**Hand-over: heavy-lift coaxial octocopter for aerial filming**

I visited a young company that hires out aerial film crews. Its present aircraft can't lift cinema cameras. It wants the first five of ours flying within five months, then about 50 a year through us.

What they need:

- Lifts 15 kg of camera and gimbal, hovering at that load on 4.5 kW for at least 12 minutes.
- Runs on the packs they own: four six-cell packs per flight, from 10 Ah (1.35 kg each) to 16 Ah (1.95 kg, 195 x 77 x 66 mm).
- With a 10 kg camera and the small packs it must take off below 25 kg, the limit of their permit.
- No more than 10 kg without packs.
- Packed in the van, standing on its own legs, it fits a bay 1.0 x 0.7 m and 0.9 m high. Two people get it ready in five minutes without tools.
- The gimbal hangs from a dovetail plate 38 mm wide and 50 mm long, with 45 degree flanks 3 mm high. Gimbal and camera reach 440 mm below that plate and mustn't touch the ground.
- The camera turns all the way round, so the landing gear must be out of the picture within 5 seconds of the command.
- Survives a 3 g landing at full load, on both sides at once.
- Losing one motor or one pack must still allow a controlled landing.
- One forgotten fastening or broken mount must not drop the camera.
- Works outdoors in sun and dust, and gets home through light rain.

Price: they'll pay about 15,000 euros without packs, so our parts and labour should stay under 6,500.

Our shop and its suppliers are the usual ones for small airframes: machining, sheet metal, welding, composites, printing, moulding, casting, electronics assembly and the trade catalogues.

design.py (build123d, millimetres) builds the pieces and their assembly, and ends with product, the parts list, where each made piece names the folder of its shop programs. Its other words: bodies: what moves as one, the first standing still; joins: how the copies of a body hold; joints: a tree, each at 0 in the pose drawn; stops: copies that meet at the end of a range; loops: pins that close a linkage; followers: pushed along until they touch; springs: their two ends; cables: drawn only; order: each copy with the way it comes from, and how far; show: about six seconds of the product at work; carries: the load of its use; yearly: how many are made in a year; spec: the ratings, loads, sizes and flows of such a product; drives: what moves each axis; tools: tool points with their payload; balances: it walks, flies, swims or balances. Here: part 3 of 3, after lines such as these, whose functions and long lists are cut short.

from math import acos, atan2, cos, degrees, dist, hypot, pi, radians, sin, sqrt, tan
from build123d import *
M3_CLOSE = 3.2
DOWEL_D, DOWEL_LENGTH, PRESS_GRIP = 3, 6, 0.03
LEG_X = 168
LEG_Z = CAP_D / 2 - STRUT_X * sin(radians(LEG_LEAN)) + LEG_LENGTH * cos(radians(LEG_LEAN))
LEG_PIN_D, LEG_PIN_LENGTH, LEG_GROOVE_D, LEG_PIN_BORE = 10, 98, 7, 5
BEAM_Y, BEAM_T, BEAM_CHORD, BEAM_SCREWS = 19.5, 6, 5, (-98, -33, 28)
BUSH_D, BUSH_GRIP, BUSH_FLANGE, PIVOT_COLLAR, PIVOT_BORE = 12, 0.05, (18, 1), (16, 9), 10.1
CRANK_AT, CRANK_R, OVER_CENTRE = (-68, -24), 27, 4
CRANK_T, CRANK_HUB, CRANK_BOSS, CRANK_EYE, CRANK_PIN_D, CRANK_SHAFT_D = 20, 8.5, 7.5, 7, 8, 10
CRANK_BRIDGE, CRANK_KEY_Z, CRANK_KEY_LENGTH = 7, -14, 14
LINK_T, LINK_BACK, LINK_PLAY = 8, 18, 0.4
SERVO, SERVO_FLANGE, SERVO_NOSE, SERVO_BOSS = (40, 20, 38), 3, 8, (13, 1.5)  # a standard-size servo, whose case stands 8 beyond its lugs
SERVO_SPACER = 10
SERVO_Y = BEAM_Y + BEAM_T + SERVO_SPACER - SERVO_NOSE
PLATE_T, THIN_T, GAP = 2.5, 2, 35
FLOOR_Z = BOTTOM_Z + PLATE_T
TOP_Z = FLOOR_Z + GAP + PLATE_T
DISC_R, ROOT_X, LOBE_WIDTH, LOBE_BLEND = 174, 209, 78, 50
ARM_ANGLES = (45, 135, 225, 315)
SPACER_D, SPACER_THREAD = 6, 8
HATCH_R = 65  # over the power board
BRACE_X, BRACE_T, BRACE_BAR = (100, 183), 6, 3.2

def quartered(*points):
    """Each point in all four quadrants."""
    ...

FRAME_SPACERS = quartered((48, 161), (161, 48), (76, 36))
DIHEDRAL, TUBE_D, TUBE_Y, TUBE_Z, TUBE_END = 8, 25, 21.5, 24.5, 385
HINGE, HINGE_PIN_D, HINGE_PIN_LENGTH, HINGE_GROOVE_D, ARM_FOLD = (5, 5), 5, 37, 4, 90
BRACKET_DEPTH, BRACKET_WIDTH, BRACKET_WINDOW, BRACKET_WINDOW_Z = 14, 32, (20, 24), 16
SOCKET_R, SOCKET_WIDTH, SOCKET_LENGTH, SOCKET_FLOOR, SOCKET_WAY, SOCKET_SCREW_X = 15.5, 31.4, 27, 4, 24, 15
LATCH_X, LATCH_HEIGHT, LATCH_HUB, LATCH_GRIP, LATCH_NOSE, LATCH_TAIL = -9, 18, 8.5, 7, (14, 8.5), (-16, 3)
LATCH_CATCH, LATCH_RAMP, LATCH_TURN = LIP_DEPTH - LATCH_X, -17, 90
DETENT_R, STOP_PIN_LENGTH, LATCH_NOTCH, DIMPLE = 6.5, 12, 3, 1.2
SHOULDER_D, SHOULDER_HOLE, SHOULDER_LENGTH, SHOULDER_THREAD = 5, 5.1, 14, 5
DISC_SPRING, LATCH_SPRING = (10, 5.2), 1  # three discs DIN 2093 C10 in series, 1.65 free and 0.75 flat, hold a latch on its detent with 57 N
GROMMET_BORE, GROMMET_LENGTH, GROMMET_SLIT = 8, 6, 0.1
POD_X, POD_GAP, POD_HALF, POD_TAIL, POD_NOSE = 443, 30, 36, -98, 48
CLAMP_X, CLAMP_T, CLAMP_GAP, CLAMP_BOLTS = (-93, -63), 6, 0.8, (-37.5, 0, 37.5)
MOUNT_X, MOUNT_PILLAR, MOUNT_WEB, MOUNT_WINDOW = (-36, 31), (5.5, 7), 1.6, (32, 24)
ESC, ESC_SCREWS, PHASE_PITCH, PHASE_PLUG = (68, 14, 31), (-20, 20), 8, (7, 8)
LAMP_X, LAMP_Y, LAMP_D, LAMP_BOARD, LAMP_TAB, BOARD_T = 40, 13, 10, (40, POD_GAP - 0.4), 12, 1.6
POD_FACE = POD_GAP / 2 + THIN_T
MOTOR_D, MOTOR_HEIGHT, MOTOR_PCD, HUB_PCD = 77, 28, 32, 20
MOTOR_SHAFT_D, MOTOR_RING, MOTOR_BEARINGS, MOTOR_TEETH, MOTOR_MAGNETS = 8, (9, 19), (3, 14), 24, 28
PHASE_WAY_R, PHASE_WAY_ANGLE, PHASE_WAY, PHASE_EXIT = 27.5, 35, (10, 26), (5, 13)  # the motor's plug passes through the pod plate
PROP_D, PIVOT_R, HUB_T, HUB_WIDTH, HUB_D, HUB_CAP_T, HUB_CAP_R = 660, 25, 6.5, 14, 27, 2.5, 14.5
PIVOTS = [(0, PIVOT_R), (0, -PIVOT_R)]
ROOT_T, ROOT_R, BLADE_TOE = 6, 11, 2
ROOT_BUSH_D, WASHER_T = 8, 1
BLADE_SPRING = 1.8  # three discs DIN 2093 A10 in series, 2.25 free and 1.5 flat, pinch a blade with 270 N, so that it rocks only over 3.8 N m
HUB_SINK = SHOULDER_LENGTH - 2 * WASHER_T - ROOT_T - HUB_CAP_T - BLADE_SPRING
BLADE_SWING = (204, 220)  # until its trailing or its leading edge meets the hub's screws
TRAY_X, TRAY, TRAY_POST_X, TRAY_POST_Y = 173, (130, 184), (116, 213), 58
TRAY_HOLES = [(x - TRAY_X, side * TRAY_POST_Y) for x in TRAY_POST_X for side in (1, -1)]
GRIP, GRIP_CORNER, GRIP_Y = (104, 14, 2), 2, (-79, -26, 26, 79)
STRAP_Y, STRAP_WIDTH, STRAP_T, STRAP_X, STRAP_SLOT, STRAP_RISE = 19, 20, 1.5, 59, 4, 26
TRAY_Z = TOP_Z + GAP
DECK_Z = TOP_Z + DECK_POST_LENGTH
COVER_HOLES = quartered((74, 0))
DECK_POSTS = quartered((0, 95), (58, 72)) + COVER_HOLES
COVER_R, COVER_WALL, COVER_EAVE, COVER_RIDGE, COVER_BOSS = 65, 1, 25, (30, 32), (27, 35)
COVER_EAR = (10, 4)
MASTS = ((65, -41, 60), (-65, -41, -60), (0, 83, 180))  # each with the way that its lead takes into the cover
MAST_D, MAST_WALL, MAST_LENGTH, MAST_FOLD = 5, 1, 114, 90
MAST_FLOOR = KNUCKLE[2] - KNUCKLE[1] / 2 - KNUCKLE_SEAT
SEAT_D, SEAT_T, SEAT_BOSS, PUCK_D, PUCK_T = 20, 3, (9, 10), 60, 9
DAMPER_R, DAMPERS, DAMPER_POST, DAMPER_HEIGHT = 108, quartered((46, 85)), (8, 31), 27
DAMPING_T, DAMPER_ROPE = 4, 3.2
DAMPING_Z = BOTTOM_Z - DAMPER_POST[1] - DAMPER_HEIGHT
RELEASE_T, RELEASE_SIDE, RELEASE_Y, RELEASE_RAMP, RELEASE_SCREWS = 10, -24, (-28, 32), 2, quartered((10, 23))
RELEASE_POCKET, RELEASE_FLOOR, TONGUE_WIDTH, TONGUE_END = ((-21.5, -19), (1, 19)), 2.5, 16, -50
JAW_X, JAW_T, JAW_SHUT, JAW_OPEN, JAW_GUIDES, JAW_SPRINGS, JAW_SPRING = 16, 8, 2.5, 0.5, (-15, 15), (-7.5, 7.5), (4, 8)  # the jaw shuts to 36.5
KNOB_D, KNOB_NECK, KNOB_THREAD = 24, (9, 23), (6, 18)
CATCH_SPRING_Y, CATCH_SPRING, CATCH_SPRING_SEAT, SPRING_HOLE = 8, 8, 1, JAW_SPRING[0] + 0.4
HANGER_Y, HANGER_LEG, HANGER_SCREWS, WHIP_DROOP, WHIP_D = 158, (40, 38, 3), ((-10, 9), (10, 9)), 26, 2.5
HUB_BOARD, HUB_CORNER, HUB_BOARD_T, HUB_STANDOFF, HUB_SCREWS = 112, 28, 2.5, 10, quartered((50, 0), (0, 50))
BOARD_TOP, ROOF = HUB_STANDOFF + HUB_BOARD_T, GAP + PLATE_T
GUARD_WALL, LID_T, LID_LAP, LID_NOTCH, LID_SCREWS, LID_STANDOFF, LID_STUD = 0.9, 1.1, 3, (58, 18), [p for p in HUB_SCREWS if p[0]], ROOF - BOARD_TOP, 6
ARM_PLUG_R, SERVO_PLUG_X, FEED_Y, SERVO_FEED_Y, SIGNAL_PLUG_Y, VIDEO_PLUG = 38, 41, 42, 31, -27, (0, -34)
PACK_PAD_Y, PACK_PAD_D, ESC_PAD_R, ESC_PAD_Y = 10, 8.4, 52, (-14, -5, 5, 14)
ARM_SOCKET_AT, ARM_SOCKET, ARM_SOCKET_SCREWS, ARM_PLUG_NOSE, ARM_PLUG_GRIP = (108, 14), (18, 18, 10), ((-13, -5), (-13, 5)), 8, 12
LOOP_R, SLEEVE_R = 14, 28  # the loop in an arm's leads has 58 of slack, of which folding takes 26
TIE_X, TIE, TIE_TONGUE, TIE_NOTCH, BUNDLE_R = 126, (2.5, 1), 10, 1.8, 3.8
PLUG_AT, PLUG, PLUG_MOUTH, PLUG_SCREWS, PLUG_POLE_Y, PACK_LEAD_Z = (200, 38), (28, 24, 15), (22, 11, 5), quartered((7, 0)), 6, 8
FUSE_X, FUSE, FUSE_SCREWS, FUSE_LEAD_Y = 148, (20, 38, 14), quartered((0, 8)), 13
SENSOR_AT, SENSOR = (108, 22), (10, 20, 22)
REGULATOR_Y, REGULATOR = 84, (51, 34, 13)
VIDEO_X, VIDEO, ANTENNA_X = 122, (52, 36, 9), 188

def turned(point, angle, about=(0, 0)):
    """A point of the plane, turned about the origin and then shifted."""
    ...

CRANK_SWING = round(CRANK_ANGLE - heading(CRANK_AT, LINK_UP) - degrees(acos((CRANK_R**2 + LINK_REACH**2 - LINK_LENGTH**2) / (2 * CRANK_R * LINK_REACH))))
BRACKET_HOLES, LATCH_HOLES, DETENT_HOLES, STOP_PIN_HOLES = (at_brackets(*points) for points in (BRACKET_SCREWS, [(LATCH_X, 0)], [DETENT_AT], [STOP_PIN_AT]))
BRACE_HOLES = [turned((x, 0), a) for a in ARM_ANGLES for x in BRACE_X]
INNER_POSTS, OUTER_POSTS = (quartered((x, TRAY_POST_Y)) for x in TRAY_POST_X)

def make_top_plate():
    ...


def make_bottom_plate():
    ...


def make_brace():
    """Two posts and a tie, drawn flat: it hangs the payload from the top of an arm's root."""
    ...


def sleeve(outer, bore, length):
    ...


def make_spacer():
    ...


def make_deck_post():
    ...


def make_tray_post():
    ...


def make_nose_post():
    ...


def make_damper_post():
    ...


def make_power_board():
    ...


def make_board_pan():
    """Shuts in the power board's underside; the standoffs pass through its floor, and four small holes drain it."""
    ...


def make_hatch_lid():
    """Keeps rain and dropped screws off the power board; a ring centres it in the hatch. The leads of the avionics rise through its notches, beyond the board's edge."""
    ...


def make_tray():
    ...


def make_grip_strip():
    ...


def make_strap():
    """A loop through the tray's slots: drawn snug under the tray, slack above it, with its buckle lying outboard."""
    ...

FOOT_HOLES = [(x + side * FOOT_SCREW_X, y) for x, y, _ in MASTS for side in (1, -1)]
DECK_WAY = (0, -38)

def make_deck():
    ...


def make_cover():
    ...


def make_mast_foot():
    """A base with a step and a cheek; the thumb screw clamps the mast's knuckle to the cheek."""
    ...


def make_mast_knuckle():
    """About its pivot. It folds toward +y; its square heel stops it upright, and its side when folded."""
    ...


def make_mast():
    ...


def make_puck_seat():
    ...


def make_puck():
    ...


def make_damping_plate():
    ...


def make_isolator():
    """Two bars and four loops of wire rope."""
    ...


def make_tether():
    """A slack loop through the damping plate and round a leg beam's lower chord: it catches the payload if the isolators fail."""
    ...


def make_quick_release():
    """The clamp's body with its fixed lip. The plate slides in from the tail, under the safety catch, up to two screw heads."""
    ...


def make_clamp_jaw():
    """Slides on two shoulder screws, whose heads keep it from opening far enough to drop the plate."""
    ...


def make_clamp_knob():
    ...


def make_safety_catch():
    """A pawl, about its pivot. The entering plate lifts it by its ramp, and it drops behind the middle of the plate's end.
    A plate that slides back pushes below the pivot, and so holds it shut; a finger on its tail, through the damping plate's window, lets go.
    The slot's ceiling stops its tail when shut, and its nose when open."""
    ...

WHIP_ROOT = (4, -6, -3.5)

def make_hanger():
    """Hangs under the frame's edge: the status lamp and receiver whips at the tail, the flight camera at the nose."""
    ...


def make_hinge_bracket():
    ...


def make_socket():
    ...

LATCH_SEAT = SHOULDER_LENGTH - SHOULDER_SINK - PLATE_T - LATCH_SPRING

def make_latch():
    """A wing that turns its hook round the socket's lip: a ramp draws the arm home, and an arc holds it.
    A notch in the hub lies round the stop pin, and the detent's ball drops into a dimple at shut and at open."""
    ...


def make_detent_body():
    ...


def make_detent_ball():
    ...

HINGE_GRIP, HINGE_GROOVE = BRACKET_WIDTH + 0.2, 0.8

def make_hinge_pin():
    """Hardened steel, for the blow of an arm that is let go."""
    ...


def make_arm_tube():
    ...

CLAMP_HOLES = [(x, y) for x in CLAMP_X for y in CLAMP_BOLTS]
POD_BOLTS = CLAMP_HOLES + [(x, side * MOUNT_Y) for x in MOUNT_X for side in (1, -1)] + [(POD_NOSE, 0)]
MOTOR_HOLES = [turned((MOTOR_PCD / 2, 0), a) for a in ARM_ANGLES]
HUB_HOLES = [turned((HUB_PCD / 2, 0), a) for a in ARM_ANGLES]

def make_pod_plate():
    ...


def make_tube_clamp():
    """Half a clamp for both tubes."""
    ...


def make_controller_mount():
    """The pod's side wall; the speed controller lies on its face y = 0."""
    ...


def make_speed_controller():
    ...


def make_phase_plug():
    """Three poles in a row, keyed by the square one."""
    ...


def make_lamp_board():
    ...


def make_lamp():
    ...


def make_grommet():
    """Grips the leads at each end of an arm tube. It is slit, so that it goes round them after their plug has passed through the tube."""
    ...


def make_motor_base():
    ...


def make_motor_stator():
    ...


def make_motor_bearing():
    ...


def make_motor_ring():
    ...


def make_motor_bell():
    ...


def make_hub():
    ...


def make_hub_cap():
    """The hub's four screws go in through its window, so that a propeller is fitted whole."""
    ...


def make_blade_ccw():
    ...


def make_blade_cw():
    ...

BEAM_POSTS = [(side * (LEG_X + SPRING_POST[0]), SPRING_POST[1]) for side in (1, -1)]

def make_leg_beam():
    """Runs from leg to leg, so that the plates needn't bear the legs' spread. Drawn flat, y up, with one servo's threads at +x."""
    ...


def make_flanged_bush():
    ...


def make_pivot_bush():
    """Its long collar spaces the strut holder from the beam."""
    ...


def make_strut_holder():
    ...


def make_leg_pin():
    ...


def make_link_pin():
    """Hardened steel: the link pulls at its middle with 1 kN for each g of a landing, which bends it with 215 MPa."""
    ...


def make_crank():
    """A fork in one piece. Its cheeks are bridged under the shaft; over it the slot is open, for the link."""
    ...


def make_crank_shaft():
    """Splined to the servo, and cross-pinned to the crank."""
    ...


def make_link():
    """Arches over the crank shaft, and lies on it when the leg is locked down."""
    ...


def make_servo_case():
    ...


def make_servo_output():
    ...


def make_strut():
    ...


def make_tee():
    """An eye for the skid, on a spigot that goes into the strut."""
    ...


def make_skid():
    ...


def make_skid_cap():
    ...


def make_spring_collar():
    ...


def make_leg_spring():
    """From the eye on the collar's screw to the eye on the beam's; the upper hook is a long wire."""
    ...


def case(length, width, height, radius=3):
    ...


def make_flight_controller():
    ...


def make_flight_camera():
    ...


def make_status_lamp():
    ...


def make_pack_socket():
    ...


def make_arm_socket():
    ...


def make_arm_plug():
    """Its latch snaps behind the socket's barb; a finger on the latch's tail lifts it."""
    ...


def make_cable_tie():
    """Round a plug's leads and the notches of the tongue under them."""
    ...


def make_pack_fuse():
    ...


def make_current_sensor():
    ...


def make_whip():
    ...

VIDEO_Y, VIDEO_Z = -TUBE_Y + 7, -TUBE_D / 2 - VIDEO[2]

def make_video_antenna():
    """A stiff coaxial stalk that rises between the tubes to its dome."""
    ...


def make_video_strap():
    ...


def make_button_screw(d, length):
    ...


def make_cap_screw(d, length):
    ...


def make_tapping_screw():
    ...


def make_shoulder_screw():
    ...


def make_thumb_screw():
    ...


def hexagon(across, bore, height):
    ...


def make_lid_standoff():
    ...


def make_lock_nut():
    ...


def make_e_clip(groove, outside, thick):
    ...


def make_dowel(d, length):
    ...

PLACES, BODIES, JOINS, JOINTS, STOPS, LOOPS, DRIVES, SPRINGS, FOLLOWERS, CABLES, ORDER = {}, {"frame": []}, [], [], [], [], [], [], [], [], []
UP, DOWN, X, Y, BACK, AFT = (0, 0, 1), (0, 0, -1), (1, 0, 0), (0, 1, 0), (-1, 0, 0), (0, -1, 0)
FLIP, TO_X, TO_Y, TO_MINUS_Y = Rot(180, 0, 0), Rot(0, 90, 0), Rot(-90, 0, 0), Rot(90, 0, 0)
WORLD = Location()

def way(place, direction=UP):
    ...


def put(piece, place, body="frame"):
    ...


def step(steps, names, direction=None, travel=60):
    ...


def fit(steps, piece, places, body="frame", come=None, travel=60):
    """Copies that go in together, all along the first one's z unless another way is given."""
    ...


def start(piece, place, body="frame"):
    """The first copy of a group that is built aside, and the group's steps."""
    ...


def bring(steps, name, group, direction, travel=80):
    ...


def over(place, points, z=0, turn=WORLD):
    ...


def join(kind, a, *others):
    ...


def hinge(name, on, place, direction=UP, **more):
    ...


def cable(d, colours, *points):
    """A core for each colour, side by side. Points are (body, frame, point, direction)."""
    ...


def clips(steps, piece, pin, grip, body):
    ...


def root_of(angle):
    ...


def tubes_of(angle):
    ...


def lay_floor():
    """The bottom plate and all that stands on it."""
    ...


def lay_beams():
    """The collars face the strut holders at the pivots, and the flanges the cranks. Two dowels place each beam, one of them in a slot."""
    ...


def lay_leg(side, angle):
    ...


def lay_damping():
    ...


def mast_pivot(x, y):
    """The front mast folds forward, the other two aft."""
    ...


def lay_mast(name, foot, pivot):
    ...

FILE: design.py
def lay_roof():
    _, group = start("Top plate", Pos(0, 0, TOP_Z - PLATE_T))
    fit(group, "Spacer", over(WORLD, INNER_POSTS, TOP_Z))
    fit(group, "Deck post", over(WORLD, DECK_POSTS, TOP_Z))
    fit(group, "Screw M3x8", over(WORLD, DECK_POSTS + INNER_POSTS, TOP_Z - PLATE_T, FLIP))
    bring(ORDER, "roof", group, UP)
    fit(ORDER, "Screw M3x8", over(WORLD, BRACKET_HOLES + FRAME_SPACERS + BRACE_HOLES, TOP_Z))
    fit(ORDER, "Hatch lid", [Pos(0, 0, TOP_Z)], travel=80)
    fit(ORDER, "Screw M3x6", over(WORLD, LID_SCREWS, TOP_Z + LID_T))

    top = DECK_Z + THIN_T
    deck, group = start("Deck", Pos(0, 0, DECK_Z))
    join("glue", deck, *fit(group, "Flight controller", [Pos(0, 0, top)]))
    fit(group, "Mast foot", [Pos(x, y, top) * Rot(0, 0, 180 if x < 0 else 0) for x, y, _ in MASTS])
    fit(group, "Screw M3x6", over(WORLD, FOOT_HOLES, DECK_Z, FLIP))
    join("glue", deck, *fit(group, "Inertial unit", over(WORLD, quartered((38, 0)), DECK_Z, FLIP * Rot(0, 0, 90))))
    join("glue", deck, *fit(group, "Telemetry radio", [Pos(0, 50, DECK_Z) * FLIP]))
    bring(ORDER, "avionics deck", group, UP)
    fit(ORDER, "Screw M3x8", over(WORLD, [p for p in DECK_POSTS if p not in COVER_HOLES], top))
    for k, (name, (x, y, _)) in enumerate(zip(ALL_MASTS, MASTS)):
        lay_mast(name, k, mast_pivot(x, y))
    # The flight controller is plugged in while it lies open; then the cover comes in between two masts, and down over the leads
    ORDER.append({"put": [put("Cover", Pos(0, 0, top))], "path": [[0, 0, 40], [160, 100, 0]]})
    fit(ORDER, "Screw M3x12", over(WORLD, COVER_HOLES, top + COVER_EAR[1]))

    for angle in (0, 180):
        place = Rot(0, 0, angle) * Pos(TRAY_X, 0, TRAY_Z)
        tray = fit(ORDER, "Tray", [place])[0]
        fit(ORDER, "Screw M3x8", over(place, TRAY_HOLES, THIN_T))
        join("glue", tray, *fit(ORDER, "Grip strip", over(place, [(0, y) for y in GRIP_Y], THIN_T)))
        for s in (1, -1):
            strap = put("Strap", place * Pos(0, s * STRAP_Y))
            ORDER.append({"put": [strap], "in_place": "threaded"})
            join("tie", strap, tray)  # shut by its buckle


def lay_motor(steps, name, arm, face):
    """A pod plate with its motor; face is the plate's outer side."""
    _, group = start("Pod plate", face * Pos(0, 0, -THIN_T), arm)
    fixed = [put("Motor stator", face, arm), put("Motor base", face, arm)] + [put("Motor bearing", face * Pos(0, 0, z), arm) for z in MOTOR_BEARINGS]
    turning = [put("Motor ring", face, name), put("Motor bell", face, name)]
    step(group, fixed + turning, way(face))
    fit(group, "Screw M4x8", over(face, MOTOR_HOLES, -THIN_T, FLIP), arm)
    hinge(name, arm, face)
    DRIVES.append({"joint": name, "by": [fixed[0], turning[0]], "rated": 1.5, "peak": 3, "speed": 27000})
    return group


def lay_propeller(rotor, face, upright, hand):
    """Hub, cap and two stowed blades, paired by weight and balanced at the bench. The blades of a lower rotor lie the same way up as the upper ones."""
    seat = face * Pos(0, 0, MOTOR_HEIGHT)
    _, group = start("Hub", seat, rotor)
    washers = fit(group, "Pivot washer", over(seat, PIVOTS, HUB_T), rotor)
    for (x, y), letter, washer in list(zip(PIVOTS, "ab", washers))[::-hand]:
        s = 1 if y > 0 else -1
        pivot = seat * Pos(x, y, HUB_T + WASHER_T + ROOT_T / 2)
        name = f"{rotor} blade {letter}"
        copy, bushed = start("Blade CCW" if hand > 0 else "Blade CW", pivot * Rot(0, 0, 180 + s * BLADE_TOE) * (WORLD if upright else FLIP), name)
        join("press", copy, *fit(bushed, "Blade bush", [pivot * Pos(0, 0, -ROOT_T / 2)], name, travel=15))
        bring(group, name + " set", bushed, way(seat))
        hinge(name, rotor, pivot, (0, 0, -s), range=[0, BLADE_SWING[(s * hand < 0) == upright]], holds_by=[washer, copy])
    z = HUB_T + WASHER_T + ROOT_T
    fit(group, "Pivot washer", over(seat, PIVOTS, z), rotor)
    fit(group, "Hub cap", [seat * Pos(0, 0, z + WASHER_T)], rotor)
    fit(group, "Blade spring", over(seat, PIVOTS, z + WASHER_T + HUB_CAP_T), rotor)
    fit(group, "Shoulder screw", over(seat, PIVOTS, HUB_T - HUB_SINK + SHOULDER_LENGTH), rotor)
    bring(ORDER, rotor + " propeller", group, way(seat))
    fit(ORDER, "Screw M3x12", over(seat, HUB_HOLES, HUB_T), rotor)


def lay_arm(k, corner, angle):
    arm = f"{corner} arm"
    root, tubes = root_of(angle), tubes_of(angle)
    pod = tubes * Pos(POD_X, 0)
    upper, lower = pod * Pos(0, 0, POD_FACE), pod * FLIP * Pos(0, 0, POD_FACE)
    rise = way(pod)

    group = lay_motor(ORDER, f"{corner} lower rotor", arm, lower)
    fit(group, "Tube clamp", [pod * Pos(x, 0) * FLIP for x in CLAMP_X], arm, rise)
    sockets = []
    for side, s in SIDES:
        line = tubes * Pos(0, s * TUBE_Y)
        tube, boom = start("Arm tube", line * Pos(SOCKET_FLOOR, 0) * TO_X, arm)
        socket = fit(boom, "Socket", [line], arm, way(line, BACK))[0]
        join("glue", socket, tube)
        for turn in (TO_Y, TO_MINUS_Y):
            fit(boom, "Screw M3x4", [line * Pos(SOCKET_SCREW_X, 0) * turn * Pos(0, 0, SOCKET_WIDTH / 2)], arm)
        bring(group, f"{corner} {side} boom", boom, rise)
        sockets.append((socket, tube))
    fit(group, "Tube clamp", [pod * Pos(x, 0) for x in CLAMP_X], arm)
    for side, turn in (("left", WORLD), ("right", FLIP)):
        wall = pod * turn * Pos(0, POD_HALF)
        _, unit = start("Controller mount", wall, arm)
        controller = fit(unit, "Speed controller", [wall], arm, way(wall, Y))[0]
        join("solder", controller, *fit(unit, "Phase plug", [wall * Pos(ESC[0] / 2, ESC[1] / 2)], arm, way(wall, X), 15))
        fit(unit, "Screw M3x6", [wall * Pos(x, -MOUNT_WEB) * TO_MINUS_Y for x in ESC_SCREWS], arm)
        bring(group, f"{corner} {side} controller", unit, way(wall, Y))
    # Each controller's leads are drawn through their tube plug first; then the slit grommets go round them, the inner one through the socket's back
    for (_, s), (_, tube) in zip(SIDES, sockets):
        for end in (Pos(SOCKET_FLOOR, 0) * TO_X * FLIP, Pos(TUBE_END, 0) * TO_X):
            join("press", tube, *fit(group, "Grommet", [tubes * Pos(0, s * TUBE_Y) * end], arm, travel=15))
    fit(group, "Nose post", [pod * Pos(POD_NOSE, 0, -POD_GAP / 2)], arm)
    front = pod * Pos(LAMP_X, 0) * TO_X * Rot(0, 0, 90)
    board, unit = start("Lamp board", front, arm)
    join("solder", board, *fit(unit, "Green lamp" if angle < 180 else "Red lamp", over(front, quartered((LAMP_Y, 0)), BOARD_T), arm))
    bring(group, f"{corner} lamps", unit, rise)
    bring(group, f"{corner} upper motor", lay_motor(ORDER, f"{corner} upper rotor", arm, upper), rise)
    fit(group, "Cap screw M3x40", over(upper, POD_BOLTS), arm)
    fit(group, "Lock nut", over(lower, POD_BOLTS[len(CLAMP_HOLES):]), arm)
    if angle == ARM_ANGLES[-1]:
        unit = fit(group, "Video transmitter", [tubes * Pos(VIDEO_X, VIDEO_Y, VIDEO_Z)], arm, way(pod, DOWN))[0]
        strap = put("Video strap", tubes * Pos(VIDEO_X, 0), arm)
        group.append({"put": [strap], "in_place": "tied"})
        join("tie", strap, unit, sockets[1][1])
        join("solder", unit, *fit(group, "Video antenna", [tubes * Pos(VIDEO_X + VIDEO[0] / 2, 0, VIDEO_Z + VIDEO[2] / 2)], arm))
    bring(ORDER, arm + " set", group, way(root, X))

    # Each socket finds its own pin while its tube still lies loose in the pod's clamps; only then are these drawn tight
    for _, s in SIDES:
        pin = root * Pos(HINGE[0], s * TUBE_Y, HINGE[1]) * TO_Y * Rot(0, 0, 180)
        fit(ORDER, "Hinge pin", [pin], come=way(root, (0, s, 0)), travel=HINGE_PIN_LENGTH + 5)
        clips(ORDER, "Hinge clip", pin, HINGE_GRIP, "frame")
    fit(ORDER, "Lock nut", over(lower, CLAMP_HOLES), arm)
    opened, latches = {}, []
    for n, (side, s) in enumerate(SIDES, 2 * k + 1):
        # The plug comes in through the bracket's window; by way of the bottom plate's window it is pushed home, and its leads are tied down
        plug = put("Arm plug", PLACES["Arm socket"][n - 1])
        ORDER.append({"put": [plug], "path": [[34 * v for v in way(root, X)], [0, 0, -80]]})
        join("snap", f"Arm socket-{n}", plug)
        tie = put("Cable tie", root * Pos(TIE_X - ROOT_X, s * ARM_SOCKET_AT[1]))
        ORDER.append({"put": [tie], "in_place": "tied"})
        join("tie", tie, "Bottom plate-1")
        name = f"{corner} {side} latch"
        place = root * Pos(LATCH_X, s * TUBE_Y, GAP + PLATE_T)
        latches += fit(ORDER, "Latch", [place], name)
        fit(ORDER, "Latch spring", [place * Pos(0, 0, LATCH_SEAT)])
        fit(ORDER, "Shoulder screw", [place * Pos(0, 0, LATCH_SEAT + LATCH_SPRING)])
        hinge(name, "frame", place, range=[0, LATCH_TURN], holds_by=[f"Detent ball-{n}", latches[-1]])
        STOPS.extend({"joint": name, "at": at, "between": [latches[-1], f"Stop pin-{n}"]} for at in (0, LATCH_TURN))
        FOLLOWERS.append({"joint": f"{corner} {side} detent", "between": [f"Detent ball-{n}", latches[-1]], "toward": 1})
        opened[name] = LATCH_TURN
    hinge(arm, "frame", root * Pos(HINGE[0], 0, HINGE[1]) * TO_Y, range=[0, ARM_FOLD], after=opened, holds_by=[latches[0], sockets[0][0]])
    STOPS.extend({"joint": arm, "at": at, "between": [sockets[0][0], f"Hinge bracket-{2 * k + 1}"]} for at in (0, ARM_FOLD))
    return corner, upper, lower


CORNERS = ("front right", "front left", "rear left", "rear right")
SIDES = (("left", 1), ("right", -1))
ALL_MASTS = ("right mast", "left mast", "front mast")
lay_floor()
lay_beams()
lay_leg("right", 0)
lay_leg("left", 180)
lay_damping()
lay_roof()
for k, (corner, upper, lower) in enumerate([lay_arm(k, *arm) for k, arm in enumerate(zip(CORNERS, ARM_ANGLES))]):
    lay_propeller(f"{corner} upper rotor", upper, True, (-1) ** k)
    lay_propeller(f"{corner} lower rotor", lower, False, -((-1) ** k))

# Supply rails and what hangs on them:
#   44.4 V (50.4 V full): 70 A in hover at 25 kg, 100 A at 31 kg (4.5 kW), 324 A at full power (8 x 1800 W), which is 162 A from each pair of packs.
#     Two series pairs of packs (fitted for each flight, not drawn) -> four keyed 180 A anti-spark sockets -> 8 AWG silicone leads -> power board.
#     Every pack socket and arm socket has plus on its square side and minus on its side with the cut corners; so the left pair's leads cross on their way to the board.
#     Each pair has a 175 A fuse in its series link and a 300 A current sensor on its red lead; on one pair alone the controller keeps to 162 A.
#     A resistor in each socket's tip charges the capacitors before its contacts meet. A disarm command stops the motors; pulling the plugs isolates the aircraft.
#     Each of the eight 60 A speed controllers (41 A at full power): 60 A fuse on the board -> keyed arm socket and latching plug -> a red and black 14 AWG pair,
#     tied down behind the plug and sleeved at the hinge, through its own tube. Three orange phase leads go on to its motor.
#   9 V, 3 A, twice: a 2 A fuse each -> the two regulators -> flight controller -> inertial units, pucks, receiver, telemetry radio, status lamp, current sensors.
#   8.4 V, 10 A: 3 A fuse -> servo regulator -> power board -> the two retract servos, which read their own potentiometers.
#   12 V, 1 A: 1 A fuse -> converter on the power board -> four lamp boards, video transmitter, flight camera.
#   Signals: flight controller -> keyed, locking 14-way plug -> power board -> one pulse lead to each speed controller (through its arm plug) and servo.
#     The motors have no encoder or brake.
FLOOR, DECK = Pos(0, 0, FLOOR_Z), Pos(0, 0, DECK_Z + THIN_T)
NOTCH_R = (LID_NOTCH[0] + HATCH_R) / 2


def on(place, *points, body="frame"):
    return [(body, place, p, v) for p, v in points]


def wire_arm(corner, angle):
    arm, radial, tubes = f"{corner} arm", Rot(0, 0, angle) * FLOOR, tubes_of(angle)
    pod = tubes * Pos(POD_X, 0)
    end = ESC[0] / 2

    def to_socket(source, s, y, z, lift=0):
        """The board's own leads, to the back of an arm socket."""
        line = s * ARM_SOCKET_AT[1] + y
        return on(radial, source, ((68, (source[0][1] + line) / 2, 24 + z + lift), X), ((ARM_SOCKET_AT[0] - ARM_SOCKET[0], line, ARM_SOCKET[2] / 2 + z), (1, 0, -0.5)))

    def to_hinge(s, y, z):
        """From the plug through its tie, round a loop that pays out when the arm folds, to the bracket's window, and on to the tube."""
        first, last = (TIE_X + TIE[0], ARM_SOCKET_AT[1] + LOOP_R), (ROOT_X - BRACKET_DEPTH, TUBE_Y + SLEEVE_R)
        near, far = first[0] + LOOP_R, last[0] - SLEEVE_R
        bends = ((first, LOOP_R, (0, 45, 90)), (((near + far) / 2, last[1]), (near - far) / 2, (90, 45, 0, -45)), (last, SLEEVE_R, (-90, -45, 0)))
        loop = [(turned((0, s * y - r), a, centre), turned((1, 0), a)) for centre, r, angles in bends for a in angles]
        rise = (TUBE_Z - 4 - BUNDLE_R) / (len(loop) - 1)
        return (on(radial, ((ARM_SOCKET_AT[0] + ARM_PLUG_GRIP, s * ARM_SOCKET_AT[1] + y, ARM_SOCKET[2] / 2 + z), X),
                   *[((x, s * out, BUNDLE_R + k * rise + z), (along, s * aside, 0.14 if k else 0)) for k, ((x, out), (along, aside)) in enumerate(loop)])
                + on(tubes, ((SOCKET_FLOOR, s * TUBE_Y + y, z), X), body=arm))

    def to_pod(s, y, z):
        return to_hinge(s, y, z) + on(tubes, ((TUBE_END, s * TUBE_Y + y, z), X), body=arm)

    for s in (1, -1):
        for colour, pad, pole in (("red", ESC_PAD_Y[3], 1), ("black", ESC_PAD_Y[2], -1)):
            cable(3, colour, *to_socket(((ESC_PAD_R, s * pad, BOARD_TOP), (0.3, 0, 1)), s, 3.2 * pole, -0.4, 0 if s > 0 else 3 * pole))
            cable(3, colour, *to_pod(s, 1.6 * pole, -0.4), (arm, pod, (-end, s * (POD_HALF + ESC[1] / 2), 6 * s * pole), X))
        cable(1, "white black", *to_socket(((ARM_PLUG_R + 2.5 * s, 0, BOARD_TOP), UP), s, 0, -2.8, -4))
        cable(1, "white black", *to_pod(s, 0, -2.8), (arm, pod, (-end, s * (POD_HALF + ESC[1] / 2), -11), X))
        cable(GROMMET_BORE, "black", *to_hinge(s, 0, 0)[-4:])  # the sleeve, long enough to stay in the bracket's window when the arm folds
        side = pod * (WORLD if s > 0 else FLIP)
        for k in (-1, 0, 1):
            z, way_up = k * PHASE_PITCH, turned((PHASE_WAY_R, 4 * k), PHASE_WAY_ANGLE)
            cable(3, "orange", *on(side, ((end + PHASE_PLUG[1], POD_HALF + ESC[1] / 2, z), (1, -0.4, 0)), ((end + 14, 33, z), AFT), ((end + 3, 24, 0.6 * z - 4), BACK),
                                   ((*way_up, POD_FACE - THIN_T), UP), ((*way_up, POD_FACE + MOTOR_RING[0]), UP), body=arm))
    cable(1.3, "red black", *to_socket(((ARM_PLUG_R, 0, BOARD_TOP), UP), 1, 0, 2.2))
    cable(1.3, "red black", *to_pod(1, 0, 2.2), *on(pod, ((0, 0, 0), X), ((LAMP_X, 0, 0), X), body=arm))
    if angle == ARM_ANGLES[-1]:
        for colour, k in (("red", -1), ("black", 0), ("yellow", 1)):
            y, z = -BRACE_T / 2 - 1.3, 1.2 * k
            cable(1.2, colour, *on(FLOOR, ((VIDEO_PLUG[0] + z + 3, VIDEO_PLUG[1], BOARD_TOP), UP)),
                  *on(radial, ((60, y, 30 + z), X), ((BRACE_X[0], y, 24 + z), X), ((ROOT_X - BRACKET_DEPTH, y, 18 + z), X)),
                  *on(tubes, ((55, y, z - 28), X), ((VIDEO_X - VIDEO[0] / 2, y, VIDEO_Z + VIDEO[2] / 2 + z), X), body=arm))


def wire_side(angle):
    half, s = Rot(0, 0, angle) * FLOOR, round(cos(radians(angle)))
    x = PLUG_AT[0] - PLUG[0] / 2
    for pole, colour, link, cross_z in ((1, "red", "black", 20), (-1, "black", "red", 28)):
        out, y = pole * (PLUG_AT[1] + PLUG_POLE_Y), s * pole
        crossing = [(((x + SENSOR_AT[0]) / 2, (out + y * SENSOR_AT[1]) / 2, cross_z), (-0.2, y, 0))] * (s < 0)
        cable(6.3, colour, *on(half, ((x, out, PACK_LEAD_Z), BACK), *crossing, ((SENSOR_AT[0], y * SENSOR_AT[1], SENSOR[2] / 2), BACK),
                               ((28, y * PACK_PAD_Y, BOARD_TOP + 21), BACK), ((2, y * PACK_PAD_Y, BOARD_TOP), (-0.3, 0, -1))))
        cable(6.3, link, *on(half, ((x, pole * (PLUG_AT[1] - PLUG_POLE_Y), PACK_LEAD_Z), (-1, -0.4 * pole, 0)),
                             ((FUSE_X + FUSE[0] / 2, pole * FUSE_LEAD_Y, PACK_LEAD_Z), (-1, -0.4 * pole, 0))))
    cable(1, "red black white", *on(FLOOR, ((s * (SENSOR_AT[0] - SENSOR[0] / 2), SENSOR_AT[1] + 3, SENSOR[2] - 3), (-s, 0, 0)), ((74 * s, 14, 30), (-s, -0.8, 0.1)),
                                    ((NOTCH_R * s, 3, ROOF + 1), UP)), *on(DECK, ((28 * s, -16, -30), (-s, -0.8, 0.3))), *to_controller(14 * s))
    cable(2, "red black", *on(half * Rot(0, 0, 90), ((FEED_Y, 0, BOARD_TOP), UP), ((51, 0, 23), X), ((REGULATOR_Y - REGULATOR[1] / 2, 0, 8), (1, 0, -0.5))))
    servo = (LEG_X + CRANK_AT[0] - 10, -SERVO_Y - SERVO[2], LEG_Z + CRANK_AT[1] - FLOOR_Z)
    cable(1.3, "brown red orange", *on(half, ((SERVO_PLUG_X, 0, BOARD_TOP), UP), ((50, -7.5, 21), X), ((80, -10, 6), (1, -0.5, -0.2)), ((96, -36, 9), (0.3, -1, 0)),
                                       ((103, -58, 11), (0.1, -1, 0)), ((105, -68.5, -1), DOWN), ((96, -82, -32), DOWN), (servo, Y)))


def to_controller(x):
    """Up through the deck's slot into the flight controller."""
    return on(DECK, ((x, DECK_WAY[1], -THIN_T), UP), ((x, -21, 15), Y))


def wire_avionics():
    video_plug = (VIDEO_PLUG[0] - 3, VIDEO_PLUG[1], BOARD_TOP)
    cable(3, "grey", *on(FLOOR, ((0, SIGNAL_PLUG_Y, BOARD_TOP), UP), ((0, -44, 28), AFT), ((0, -NOTCH_R - 2, ROOF + 8), UP)), *to_controller(0))
    cable(1.8, "red black black red", *on(FLOOR * Rot(0, 0, 90), ((SERVO_FEED_Y, 0, BOARD_TOP), UP), ((52, 0, 31), X), ((96, 0, 22), (1, 0, -0.4)), ((112, 0, 8), (1, 0, -0.8))))
    for s in (1, -1):
        cable(1.2, "red black", *on(FLOOR, ((12 * s, 67 * s, 9), (0, -s, 0.6)), ((6.5 * s, NOTCH_R * s, ROOF), UP), ((5 * s, 48 * s, ROOF + 16), (0, -s, 0.3))),
              *to_controller(3.5 * s))
        cable(2, "black", *on(DECK, ((38 * s, -17, -15), AFT), ((28 * s, -34, -15), (-s, -0.4, 0))), *to_controller(18 * s))
        whip = (s * (WHIP_ROOT[0] + 1), WHIP_ROOT[1] - HANGER_Y, WHIP_ROOT[2] - 0.5 - PLATE_T)
        cable(1.2, "grey", *on(FLOOR, (whip, Y), ((whip[0], 16 - HANGER_Y, whip[2]), Y), ((21 * s, -119, -1), UP), ((16 * s, -125, 7), (-s, 0, 0))))
    cable(2, "black", *on(DECK, ((-16, 36, -8), AFT), ((-14, -18, -18), AFT)), *to_controller(-10.5))
    cable(1, "black red white", *on(FLOOR, ((-8, -112, 8), (0, 1, 0.8)), ((-36, -108, ROOF), UP), ((-20, -70, ROOF + 12), (0.3, 1, 0))), *to_controller(-7))
    cable(1.2, "red black", *on(FLOOR, ((12.5, -HANGER_Y - 4, -24), X), ((25, -HANGER_Y + 4, -23), Y), ((25, -140, -20), Y), ((26, -116, 0), UP),
                                ((38, -110, ROOF), UP), ((20, -70, ROOF + 12), (-0.3, 1, 0))), *to_controller(8))
    camera = ((11, HANGER_Y + 6, -24), X), ((25, HANGER_Y - 4, -23), AFT), ((25, 140, -20), AFT)
    cable(1.5, "yellow", *on(FLOOR, *camera, ((26, 118, 0), UP), ((38, 110, ROOF), UP)), *on(DECK, ((18, 64, -8), AFT)))
    cable(1.2, "red black", *on(FLOOR * Pos(0, -2, -3), *camera), *on(FLOOR, ((22, 118, 0), UP), ((22, 80, 22), AFT), ((10, 40, 32), (-0.4, -1, 0)), ((0, 0, 33), AFT),
                                                                       ((-4, -22, 29), AFT), (video_plug, DOWN)))
    cable(1.5, "yellow", *on(DECK, ((14, 36, -8), AFT)), *on(FLOOR, ((9, -44, ROOF + 12), AFT), ((5, -NOTCH_R, ROOF), DOWN), ((4, -48, 28), Y), ((*VIDEO_PLUG, BOARD_TOP), DOWN)))
    for mast, (x, y, angle), port in zip(ALL_MASTS, MASTS, ((32, -16), (-32, -16), (0, 21))):
        wall, top = COVER_R * cos(radians(30)), MAST_FLOOR + MAST_LENGTH + SEAT_T
        notch, bow = DECK * Rot(0, 0, angle), DECK * Pos(x, y) * Rot(0, 0, angle)
        cable(2.5, "black", *on(mast_pivot(x, y), ((0, -SEAT_D / 2 - 3, top), DOWN), ((0, -4, top - 40), DOWN), ((0, -4, 45), DOWN), body=mast),
              *on(bow, ((0, 13, 32), DOWN), ((0, 12, 12), DOWN)),
              *on(notch, ((0, -wall, 2.2), Y)), *on(DECK, ((*port, 4), way(notch, Y))))


for corner, angle in zip(CORNERS, ARM_ANGLES):
    wire_arm(corner, angle)
wire_side(0)
wire_side(180)
wire_avionics()


def copies(piece, shape):
    return [place * shape for place in PLACES[piece]]


if __name__ == "__main__":
    assembly = Compound(children=[
        *copies("Bottom plate", make_bottom_plate()),  # Bottom plate
        *copies("Top plate", make_top_plate()),  # Top plate
        *copies("Spacer", make_spacer()),  # Spacer
        *copies("Brace", make_brace()),  # Brace
        *copies("Deck post", make_deck_post()),  # Deck post
        *copies("Tray post", make_tray_post()),  # Tray post
        *copies("Tray", make_tray()),  # Tray
        *copies("Grip strip", make_grip_strip()),  # Grip strip
        *copies("Strap", make_strap()),  # Strap
        *copies("Deck", make_deck()),  # Deck
        *copies("Cover", make_cover()),  # Cover
        *copies("Mast foot", make_mast_foot()),  # Mast foot
        *copies("Mast knuckle", make_mast_knuckle()),  # Mast knuckle
        *copies("Mast", make_mast()),  # Mast
        *copies("Puck seat", make_puck_seat()),  # Puck seat
        *copies("Puck", make_puck()),  # Puck
        *copies("Hanger", make_hanger()),  # Hanger
        *copies("Damper post", make_damper_post()),  # Damper post
        *copies("Isolator", make_isolator()),  # Isolator
        *copies("Damping plate", make_damping_plate()),  # Damping plate
        *copies("Tether", make_tether()),  # Tether
        *copies("Quick release", make_quick_release()),  # Quick release
        *copies("Clamp jaw", make_clamp_jaw()),  # Clamp jaw
        *copies("Clamp knob", make_clamp_knob()),  # Clamp knob
        *copies("Jaw spring", sleeve(JAW_SPRING[0], JAW_SPRING[0] - 1, JAW_SPRING[1] + JAW_SHUT)),  # Jaw spring
        *copies("Safety catch", make_safety_catch()),  # Safety catch
        *copies("Catch spring", sleeve(JAW_SPRING[0], JAW_SPRING[0] - 1, CATCH_SPRING)),  # Catch spring
        *copies("Catch pin", make_dowel(DOWEL_D, TONGUE_WIDTH)),  # Catch pin
        *copies("Hinge bracket", make_hinge_bracket()),  # Hinge bracket
        *copies("Hinge pin", make_hinge_pin()),  # Hinge pin
        *copies("Socket", make_socket()),  # Socket
        *copies("Latch", make_latch()),  # Latch
        *copies("Detent body", make_detent_body()),  # Detent body
        *copies("Detent ball", make_detent_ball()),  # Detent ball
        *copies("Arm tube", make_arm_tube()),  # Arm tube
        *copies("Grommet", make_grommet()),  # Grommet
        *copies("Tube clamp", make_tube_clamp()),  # Tube clamp
        *copies("Pod plate", make_pod_plate()),  # Pod plate
        *copies("Controller mount", make_controller_mount()),  # Controller mount
        *copies("Nose post", make_nose_post()),  # Nose post
        *copies("Speed controller", make_speed_controller()),  # Speed controller
        *copies("Phase plug", make_phase_plug()),  # Phase plug
        *copies("Lamp board", make_lamp_board()),  # Lamp board
        *copies("Green lamp", make_lamp()),  # Green lamp
        *copies("Red lamp", make_lamp()),  # Red lamp
        *copies("Motor base", make_motor_base()),  # Motor base
        *copies("Motor stator", make_motor_stator()),  # Motor stator
        *copies("Motor bearing", make_motor_bearing()),  # Motor bearing
        *copies("Motor ring", make_motor_ring()),  # Motor ring
        *copies("Motor bell", make_motor_bell()),  # Motor bell
        *copies("Hub", make_hub()),  # Hub
        *copies("Hub cap", make_hub_cap()),  # Hub cap
        *copies("Blade CCW", make_blade_ccw()),  # Blade CCW
        *copies("Blade CW", make_blade_cw()),  # Blade CW
        *copies("Leg beam", make_leg_beam()),  # Leg beam
        *copies("Strut holder", make_strut_holder()),  # Strut holder
        *copies("Leg pin", make_leg_pin()),  # Leg pin
        *copies("Link pin", make_link_pin()),  # Link pin
        *copies("Pivot bush", make_pivot_bush()),  # Pivot bush
        *copies("Crank", make_crank()),  # Crank
        *copies("Crank shaft", make_crank_shaft()),  # Crank shaft
        *copies("Link", make_link()),  # Link
        *copies("Servo case", make_servo_case()),  # Servo case
        *copies("Servo output", make_servo_output()),  # Servo output
        *copies("Servo spacer", sleeve(SPACER_D, M3_CLOSE, SERVO_SPACER)),  # Servo spacer
        *copies("Strut", make_strut()),  # Strut
        *copies("Tee", make_tee()),  # Tee
        *copies("Skid", make_skid()),  # Skid
        *copies("Skid cap", make_skid_cap()),  # Skid cap
        *copies("Spring collar", make_spring_collar()),  # Spring collar
        *copies("Leg spring", make_leg_spring()),  # Leg spring
        *copies("Power board", make_power_board()),  # Power board
        *copies("Board pan", make_board_pan()),  # Board pan
        *copies("Hatch lid", make_hatch_lid()),  # Hatch lid
        *copies("Pack socket", make_pack_socket()),  # Pack socket
        *copies("Arm socket", make_arm_socket()),  # Arm socket
        *copies("Arm plug", make_arm_plug()),  # Arm plug
        *copies("Cable tie", make_cable_tie()),  # Cable tie
        *copies("Pack fuse", make_pack_fuse()),  # Pack fuse
        *copies("Current sensor", make_current_sensor()),  # Current sensor
        *copies("Flight controller", make_flight_controller()),  # Flight controller
        *copies("Inertial unit", case(34, 26, 20)),  # Inertial unit
        *copies("Regulator", case(*REGULATOR)),  # Regulator
        *copies("Servo regulator", case(32, 26, 12)),  # Servo regulator
        *copies("Receiver", case(32, 26, 12)),  # Receiver
        *copies("Telemetry radio", case(50, 28, 11)),  # Telemetry radio
        *copies("Receiver whip", make_whip()),  # Receiver whip
        *copies("Status lamp", make_status_lamp()),  # Status lamp
        *copies("Flight camera", make_flight_camera()),  # Flight camera
        *copies("Video transmitter", case(*VIDEO, 1)),  # Video transmitter
        *copies("Video antenna", make_video_antenna()),  # Video antenna
        *copies("Video strap", make_video_strap()),  # Video strap
        *copies("Screw M3x4", make_button_screw(3, 4)),  # Screw M3x4
        *copies("Screw M3x6", make_button_screw(3, 6)),  # Screw M3x6
        *copies("Screw M3x8", make_button_screw(3, 8)),  # Screw M3x8
        *copies("Screw M3x12", make_button_screw(3, 12)),  # Screw M3x12
        *copies("Screw M3x18", make_button_screw(3, 18)),  # Screw M3x18
        *copies("Screw M3x30", make_button_screw(3, 30)),  # Screw M3x30
        *copies("Screw M4x8", make_button_screw(4, 8)),  # Screw M4x8
        *copies("Cap screw M3x8", make_cap_screw(3, 8)),  # Cap screw M3x8
        *copies("Cap screw M3x40", make_cap_screw(3, 40)),  # Cap screw M3x40
        *copies("Cap screw M4x20", make_cap_screw(4, 20)),  # Cap screw M4x20
        *copies("Cap screw M4x40", make_cap_screw(4, 40)),  # Cap screw M4x40
        *copies("Tapping screw", make_tapping_screw()),  # Tapping screw
        *copies("Shoulder screw", make_shoulder_screw()),  # Shoulder screw
        *copies("Thumb screw", make_thumb_screw()),  # Thumb screw
        *copies("Lock nut", make_lock_nut()),  # Lock nut
        *copies("Jam nut", hexagon(7, 4, 2.2)),  # Jam nut
        *copies("Board standoff", hexagon(5.5, 3, HUB_STANDOFF)),  # Board standoff
        *copies("Lid standoff", make_lid_standoff()),  # Lid standoff
        *copies("Pivot washer", sleeve(HUB_WIDTH, SHOULDER_HOLE, WASHER_T)),  # Pivot washer
        *copies("Blade spring", sleeve(*DISC_SPRING, BLADE_SPRING)),  # Blade spring
        *copies("Latch spring", sleeve(*DISC_SPRING, LATCH_SPRING)),  # Latch spring
        *copies("Hinge clip", make_e_clip(HINGE_GROOVE_D, 9, 0.7)),  # Hinge clip
        *copies("Leg clip", make_e_clip(LEG_GROOVE_D, 14, 0.9)),  # Leg clip
        *copies("Crank pin", make_dowel(CRANK_PIN_D, CRANK_T)),  # Crank pin
        *copies("Dowel", make_dowel(DOWEL_D, DOWEL_LENGTH)),  # Dowel
        *copies("Stop pin", make_dowel(DOWEL_D, STOP_PIN_LENGTH)),  # Stop pin
        *copies("Spring pin", sleeve(DOWEL_D + PRESS_GRIP, DOWEL_D - 1.2, CRANK_KEY_LENGTH)),  # Spring pin
        *copies("Blade bush", sleeve(ROOT_BUSH_D, SHOULDER_D + 0.05, ROOT_T)),  # Blade bush
        *copies("Flanged bush", make_flanged_bush()),  # Flanged bush
        *copies("Link bush", sleeve(BUSH_D + BUSH_GRIP, LEG_PIN_D + 0.06, LINK_T)),  # Link bush
    ])

LAMINATE = {"material": "phenolic laminate", "finish": "#35373b plastic"}
TUBE = {"material": "aluminium 7075-T6", "finish": "#35373b anodised"}
NYLON = {"material": "PA6-GF30", "finish": "#585c66 plastic"}
BLACK = {"material": "aluminium 6061-T6", "finish": "#26272b anodised"}
STRONG = {"material": "aluminium 7075-T6", "finish": "#26272b anodised"}
BRIGHT = {"material": "aluminium 6061-T6", "finish": "aluminium"}
PRINTED = {"material": "ASA", "finish": "#2c2e33 plastic"}
MADE = {
    **dict.fromkeys(("Bottom plate", "Top plate", "Tray", "Deck", "Damping plate", "Pod plate"), LAMINATE),
    **dict.fromkeys(("Arm tube", "Strut", "Skid", "Mast"), TUBE),
    **dict.fromkeys(("Blade CCW", "Blade CW"), NYLON),
    **dict.fromkeys(("Mast foot", "Mast knuckle", "Puck seat", "Quick release", "Clamp jaw", "Safety catch", "Tube clamp", "Controller mount", "Strut holder", "Tee",
                     "Spring collar", "Tray post", "Brace"), BLACK),
    **dict.fromkeys(("Hinge bracket", "Hub", "Hub cap", "Leg pin", "Crank", "Crank shaft", "Link"), STRONG),
    **dict.fromkeys(("Spacer", "Deck post", "Nose post", "Damper post"), BRIGHT),
    **dict.fromkeys(("Cover", "Hanger", "Board pan", "Hatch lid"), PRINTED),
    **dict.fromkeys(("Power board", "Lamp board"), {"material": "FR4", "finish": "black plastic"}),
    "Leg beam": {**BLACK, "threads": [{"male": False, "d": 4, "pitch": 0.7, "from": [*at, -BEAM_T / 2], "to": [*at, BEAM_T / 2]} for at in BEAM_POSTS]},
    "Socket": {"material": "aluminium 6061-T6", "finish": "#e2452c anodised"},
    "Latch": {"material": "PA6-GF30", "finish": "#dc2a30 plastic"},
    **dict.fromkeys(("Hinge pin", "Link pin"), {"material": "stainless steel 420", "finish": "stainless steel"}),
    "Pivot bush": {"material": "acetal (POM)", "finish": "black plastic"},
    "Grip strip": {"material": "rubber EPDM", "finish": "black rubber"},
    "Skid cap": {"material": "foam", "finish": "#26262a rubber"},  # foam rubber
}
MOTOR = "brushless outrunner motor 7010, 135 rpm/V, 50 V 1800 W"
SERVO_UNIT = "retract servo 8.4 V 4 N m, steel spur gears 300:1, potentiometer, 25T spline"
DETENT = "press-fit spring ball plunger 4 x 5, 3 mm ball, 12 to 20 N"


def unit(name, finish, grams, **more):
    return {"bought": name, "finish": finish, "grams": grams, **more}


def threaded(d, length):
    return [{"male": True, "d": d, "pitch": {3: 0.5, 6: 1}[d], "from": [0, 0, 0], "to": [0, 0, -length]}]


def tapped(d, *holes):
    return [{"male": False, "d": d, "pitch": {3: 0.5, 4: 0.7}[d], "from": list(a), "to": list(b)} for a, b in holes]


ALL_ARMS = [f"{c} arm" for c in CORNERS]
ALL_LATCHES = [f"{c} {s} latch" for c in CORNERS for s, _ in SIDES]
ALL_ROTORS = [f"{c} {s} rotor" for c in CORNERS for s in ("upper", "lower")]
ALL_CRANKS = ["right crank", "left crank"]
SPIN = {f"{c} {s} rotor": (-1) ** k for k, c in enumerate(CORNERS) for s in ("upper", "lower")}

product = {
    "name": "Heavy-lift coaxial octocopter",
    "yearly": 50,
    "pieces": {
        **{name: {"folder": name.lower().replace(" ", "_"), **stuff} for name, stuff in MADE.items()},
        "Motor base": unit(MOTOR, "aluminium", 48, threads=tapped(4, *[((x, y, 0), (x, y, 6)) for x, y in MOTOR_HOLES])),
        "Motor stator": unit(MOTOR, "copper", 130),
        "Motor bearing": unit(MOTOR, "steel", 4),
        "Motor ring": unit(MOTOR, "black paint", 72),
        "Motor bell": unit(MOTOR, "#e4e6e8 paint", 42, threads=tapped(3, *[((x, y, MOTOR_HEIGHT), (x, y, 20)) for x, y in HUB_HOLES])),
        "Speed controller": unit("brushless speed controller 60 A, 6 to 12 cells", "#d2d6d6 paint", 62, threads=tapped(3, *[((x, 0, 0), (x, 6, 0)) for x in ESC_SCREWS])),
        "Phase plug": unit("three-pole motor connector 60 A", "#f08a3c plastic", 3),
        "Servo case": unit(SERVO_UNIT, "black paint", 70),
        "Servo output": unit(SERVO_UNIT, "steel", 4),
        "Green lamp": unit("LED 10 mm green 3.2 V 100 mA", "#d8f5dc plastic", 1),
        "Red lamp": unit("LED 10 mm red 2.2 V 100 mA", "#f8dcd8 plastic", 1),
        "Flight controller": unit("flight controller with inertial unit and barometer, 9 V 5 W", "dark grey paint", 66),
        "Inertial unit": unit("redundant inertial measuring unit 9 V 1 W", "dark grey paint", 40),
        "Puck": unit("satellite receiver and compass 9 V 0.5 W", "white plastic", 30),
        "Regulator": unit("power management unit 12 cells to 9 V 3 A", "dark grey paint", 35),
        "Servo regulator": unit("step-down regulator 12 cells to 8.4 V 10 A", "black plastic", 24),
        "Receiver": unit("radio control receiver 2.4 GHz 9 V", "black plastic", 14),
        "Telemetry radio": unit("telemetry radio with video overlay 9 V 1 W", "black plastic", 16),
        "Receiver whip": unit("whip antenna 2.4 GHz", "grey plastic", 1),
        "Status lamp": unit("status LED module 9 V 1 W", "white plastic", 12),
        "Flight camera": unit("low-light flight camera 12 V 1 W", "black plastic", 12),
        "Video transmitter": unit("analogue video transmitter 5.8 GHz 600 mW 12 V", "black plastic", 20),
        "Video antenna": unit("mushroom antenna 5.8 GHz", "#d8453a plastic", 9),
        "Video strap": unit("hook and loop tie 10 mm", "black fabric", 1, material="fabric"),
        "Strap": unit("battery strap 20 x 500 with buckle", "#45474d fabric", 10, material="fabric"),
        "Pack socket": unit("keyed anti-spark panel connector 180 A, 8 mm contacts, 5.6 ohm pre-charge tip", "#1d2130 plastic", 18,
                            threads=tapped(3, *[((x, y, 0), (x, y, 5)) for x, y in PLUG_SCREWS])),
        "Pack fuse": unit("fuse 175 A 70 V in a covered holder", "black plastic", 19, threads=tapped(3, *[((x, y, 0), (x, y, 5)) for x, y in FUSE_SCREWS])),
        "Arm socket": unit("keyed panel connector, two poles 60 A and four signal pins", "#e6b422 plastic", 5, threads=tapped(3, *[((x, y, 0), (x, y, 5)) for x, y in ARM_SOCKET_SCREWS])),
        "Arm plug": unit("keyed latching cable connector, two poles 60 A and four signal pins", "#e6b422 plastic", 4),
        "Cable tie": unit("cable tie 2.5 x 100", "black plastic", 0.2, material="PA6"),
        "Current sensor": unit("Hall current sensor 300 A, 5 V", "black plastic", 9),
        "Isolator": unit("wire rope isolator 27 mm, 3.2 mm rope, 180 N, M4", "stainless steel", 19,
                         threads=tapped(4, ((0, 0, 0), (0, 0, 7)), ((0, 0, DAMPER_HEIGHT), (0, 0, DAMPER_HEIGHT - 7)))),
        "Tether": unit("loop of stainless wire rope 1.5 mm with crimp sleeve, 1.2 kN", "stainless steel", 1.2),
        "Leg spring": unit("extension spring 1 x 7 with long hook, 60 coils, free length 150, 0.68 N/mm", "stainless steel", 11, material="stainless spring steel 301"),
        "Shoulder screw": unit("shoulder screw 5 x 14, M4, alloy steel 12.9, hex socket", "blackened steel", 3.8,
                               threads=[{"male": True, "d": 4, "pitch": 0.7, "from": [0, 0, -SHOULDER_LENGTH], "to": [0, 0, -SHOULDER_LENGTH - SHOULDER_THREAD]}]),
        "Thumb screw": unit("knurled thumb screw DIN 464 M3 x 12", "blackened steel", 4, threads=threaded(3, 12)),
        "Clamp knob": unit("fluted knob screw M6 x 18 with long neck and locking patch", "black plastic", 11, threads=threaded(*KNOB_THREAD)),
        "Jaw spring": unit("compression spring 0.5 x 4, 8 coils, free length 13, 1.6 N/mm", "stainless steel", 0.2, material="stainless spring steel 301"),
        "Catch spring": unit("compression spring 0.5 x 4, 6 coils, free length 10.5, 2.1 N/mm", "stainless steel", 0.15, material="stainless spring steel 301"),
        "Detent body": unit(DETENT, "stainless steel", 0.3),
        "Detent ball": unit(DETENT, "stainless steel", 0.1),
        "Board standoff": unit("hexagon standoff M3 x 10, tapped through", "aluminium", 0.5, material="aluminium 6061-T6", threads=tapped(3, ((0, 0, 0), (0, 0, HUB_STANDOFF)))),
        "Lid standoff": unit("hexagon standoff M3 x 25, male and female", "black plastic", 0.75, material="PA6",
                             threads=threaded(3, LID_STUD) + tapped(3, ((0, 0, LID_STANDOFF), (0, 0, LID_STANDOFF - SPACER_THREAD)))),
        "Servo spacer": unit("round spacer 6 x 3.2 x 10", "aluminium", 0.55, material="aluminium 6061-T6"),
        "Blade spring": unit("three disc springs DIN 2093 A10 (10 x 5.2 x 0.5) in series, free height 2.25, 600 N/mm", "stainless steel", 0.68,
                             material="stainless spring steel 301"),
        "Latch spring": unit("three disc springs DIN 2093 C10 (10 x 5.2 x 0.25) in series, free height 1.65, 88 N/mm", "stainless steel", 0.34,
                             material="stainless spring steel 301"),
        "Pivot washer": unit("PTFE thrust washer 5 x 14 x 1", "white plastic", 0.29, material="PTFE"),
        "Grommet": unit("slit rubber cable grommet 24 x 8", "black rubber", 1.3, material="rubber EPDM"),
        "Flanged bush": unit("flanged polymer plain bearing 10 x 12 x 7", "dark grey plastic", 0.5, material="PA6"),
        "Link bush": unit("wrapped steel plain bearing with PTFE lining 10 x 12 x 8", "steel", 2),
        "Blade bush": unit("sintered bronze plain bearing 5 x 8 x 6", "bronze", 1.2, material="sintered bronze"),
        "Spring pin": unit("slotted spring pin ISO 8752 3 x 14", "blackened steel", 0.5, material="spring steel"),
        **{f"Screw {size}": {"bought": f"ISO7380 {size}"} for size in ("M3x4", "M3x6", "M3x8", "M3x12", "M3x18", "M3x30", "M4x8")},
        **{f"Cap screw {size}": {"bought": f"ISO4762 {size}", "finish": "blackened steel"} for size in ("M3x8", "M3x40", "M4x20", "M4x40")},
        "Tapping screw": {"bought": "TAPPING 2.9x9.5"},
        "Lock nut": {"bought": "ISO10511 M3"},
        "Jam nut": {"bought": "ISO4035 M4"},
        "Hinge clip": {"bought": "DIN6799 4"},
        "Leg clip": {"bought": "DIN6799 7"},
        "Crank pin": {"bought": "ISO2338 8x20"},
        "Dowel": {"bought": "ISO2338 3x6"},
        "Stop pin": {"bought": "ISO2338 3x12"},
        "Catch pin": {"bought": "ISO2338 3x16"},
    },
    "bodies": BODIES,
    "joins": JOINS,
    "joints": JOINTS,
    "stops": STOPS,
    "loops": LOOPS,
    "springs": SPRINGS,
    "followers": FOLLOWERS,
    "drives": DRIVES,
    "cables": CABLES,
    "order": ORDER,
    "balances": True,
    "carries": [{"on": ["Quick release-1"], "newtons": 150}, {"on": ["Tray-1", "Tray-2"], "newtons": 80}],
    "tools": [{"on": "Quick release-1", "at": [0, 0, DAMPING_Z - DAMPING_T - RELEASE_T], "payload_kg": 15}],
    "show": [
        {"move": dict.fromkeys(ALL_LATCHES, LATCH_TURN), "seconds": 0.3},
        {"move": {**dict.fromkeys(ALL_ARMS, ARM_FOLD), **dict.fromkeys(ALL_MASTS, MAST_FOLD)}, "seconds": 0.6},
        {"move": dict.fromkeys([*ALL_ARMS, *ALL_MASTS], 0), "seconds": 0.6},
        {"move": dict.fromkeys(ALL_LATCHES, 0), "seconds": 0.3},
        {"move": {f"{r} blade {b}": 90 + BLADE_TOE for r in ALL_ROTORS for b in "ab"}, "seconds": 0.8},
        {"move": {r: 720 * SPIN[r] for r in ALL_ROTORS}, "seconds": 1, "steady": True},
        {"move": {**{r: 2160 * SPIN[r] for r in ALL_ROTORS}, **dict.fromkeys(ALL_CRANKS, CRANK_SWING)}, "seconds": 1.8, "steady": True},
        {"move": {**{r: 3240 * SPIN[r] for r in ALL_ROTORS}, **dict.fromkeys(ALL_CRANKS, 0)}, "seconds": 1.4, "steady": True},
    ],
    "spec": {"grams": 7900, "volts": 44.4, "watts": 4500},
}
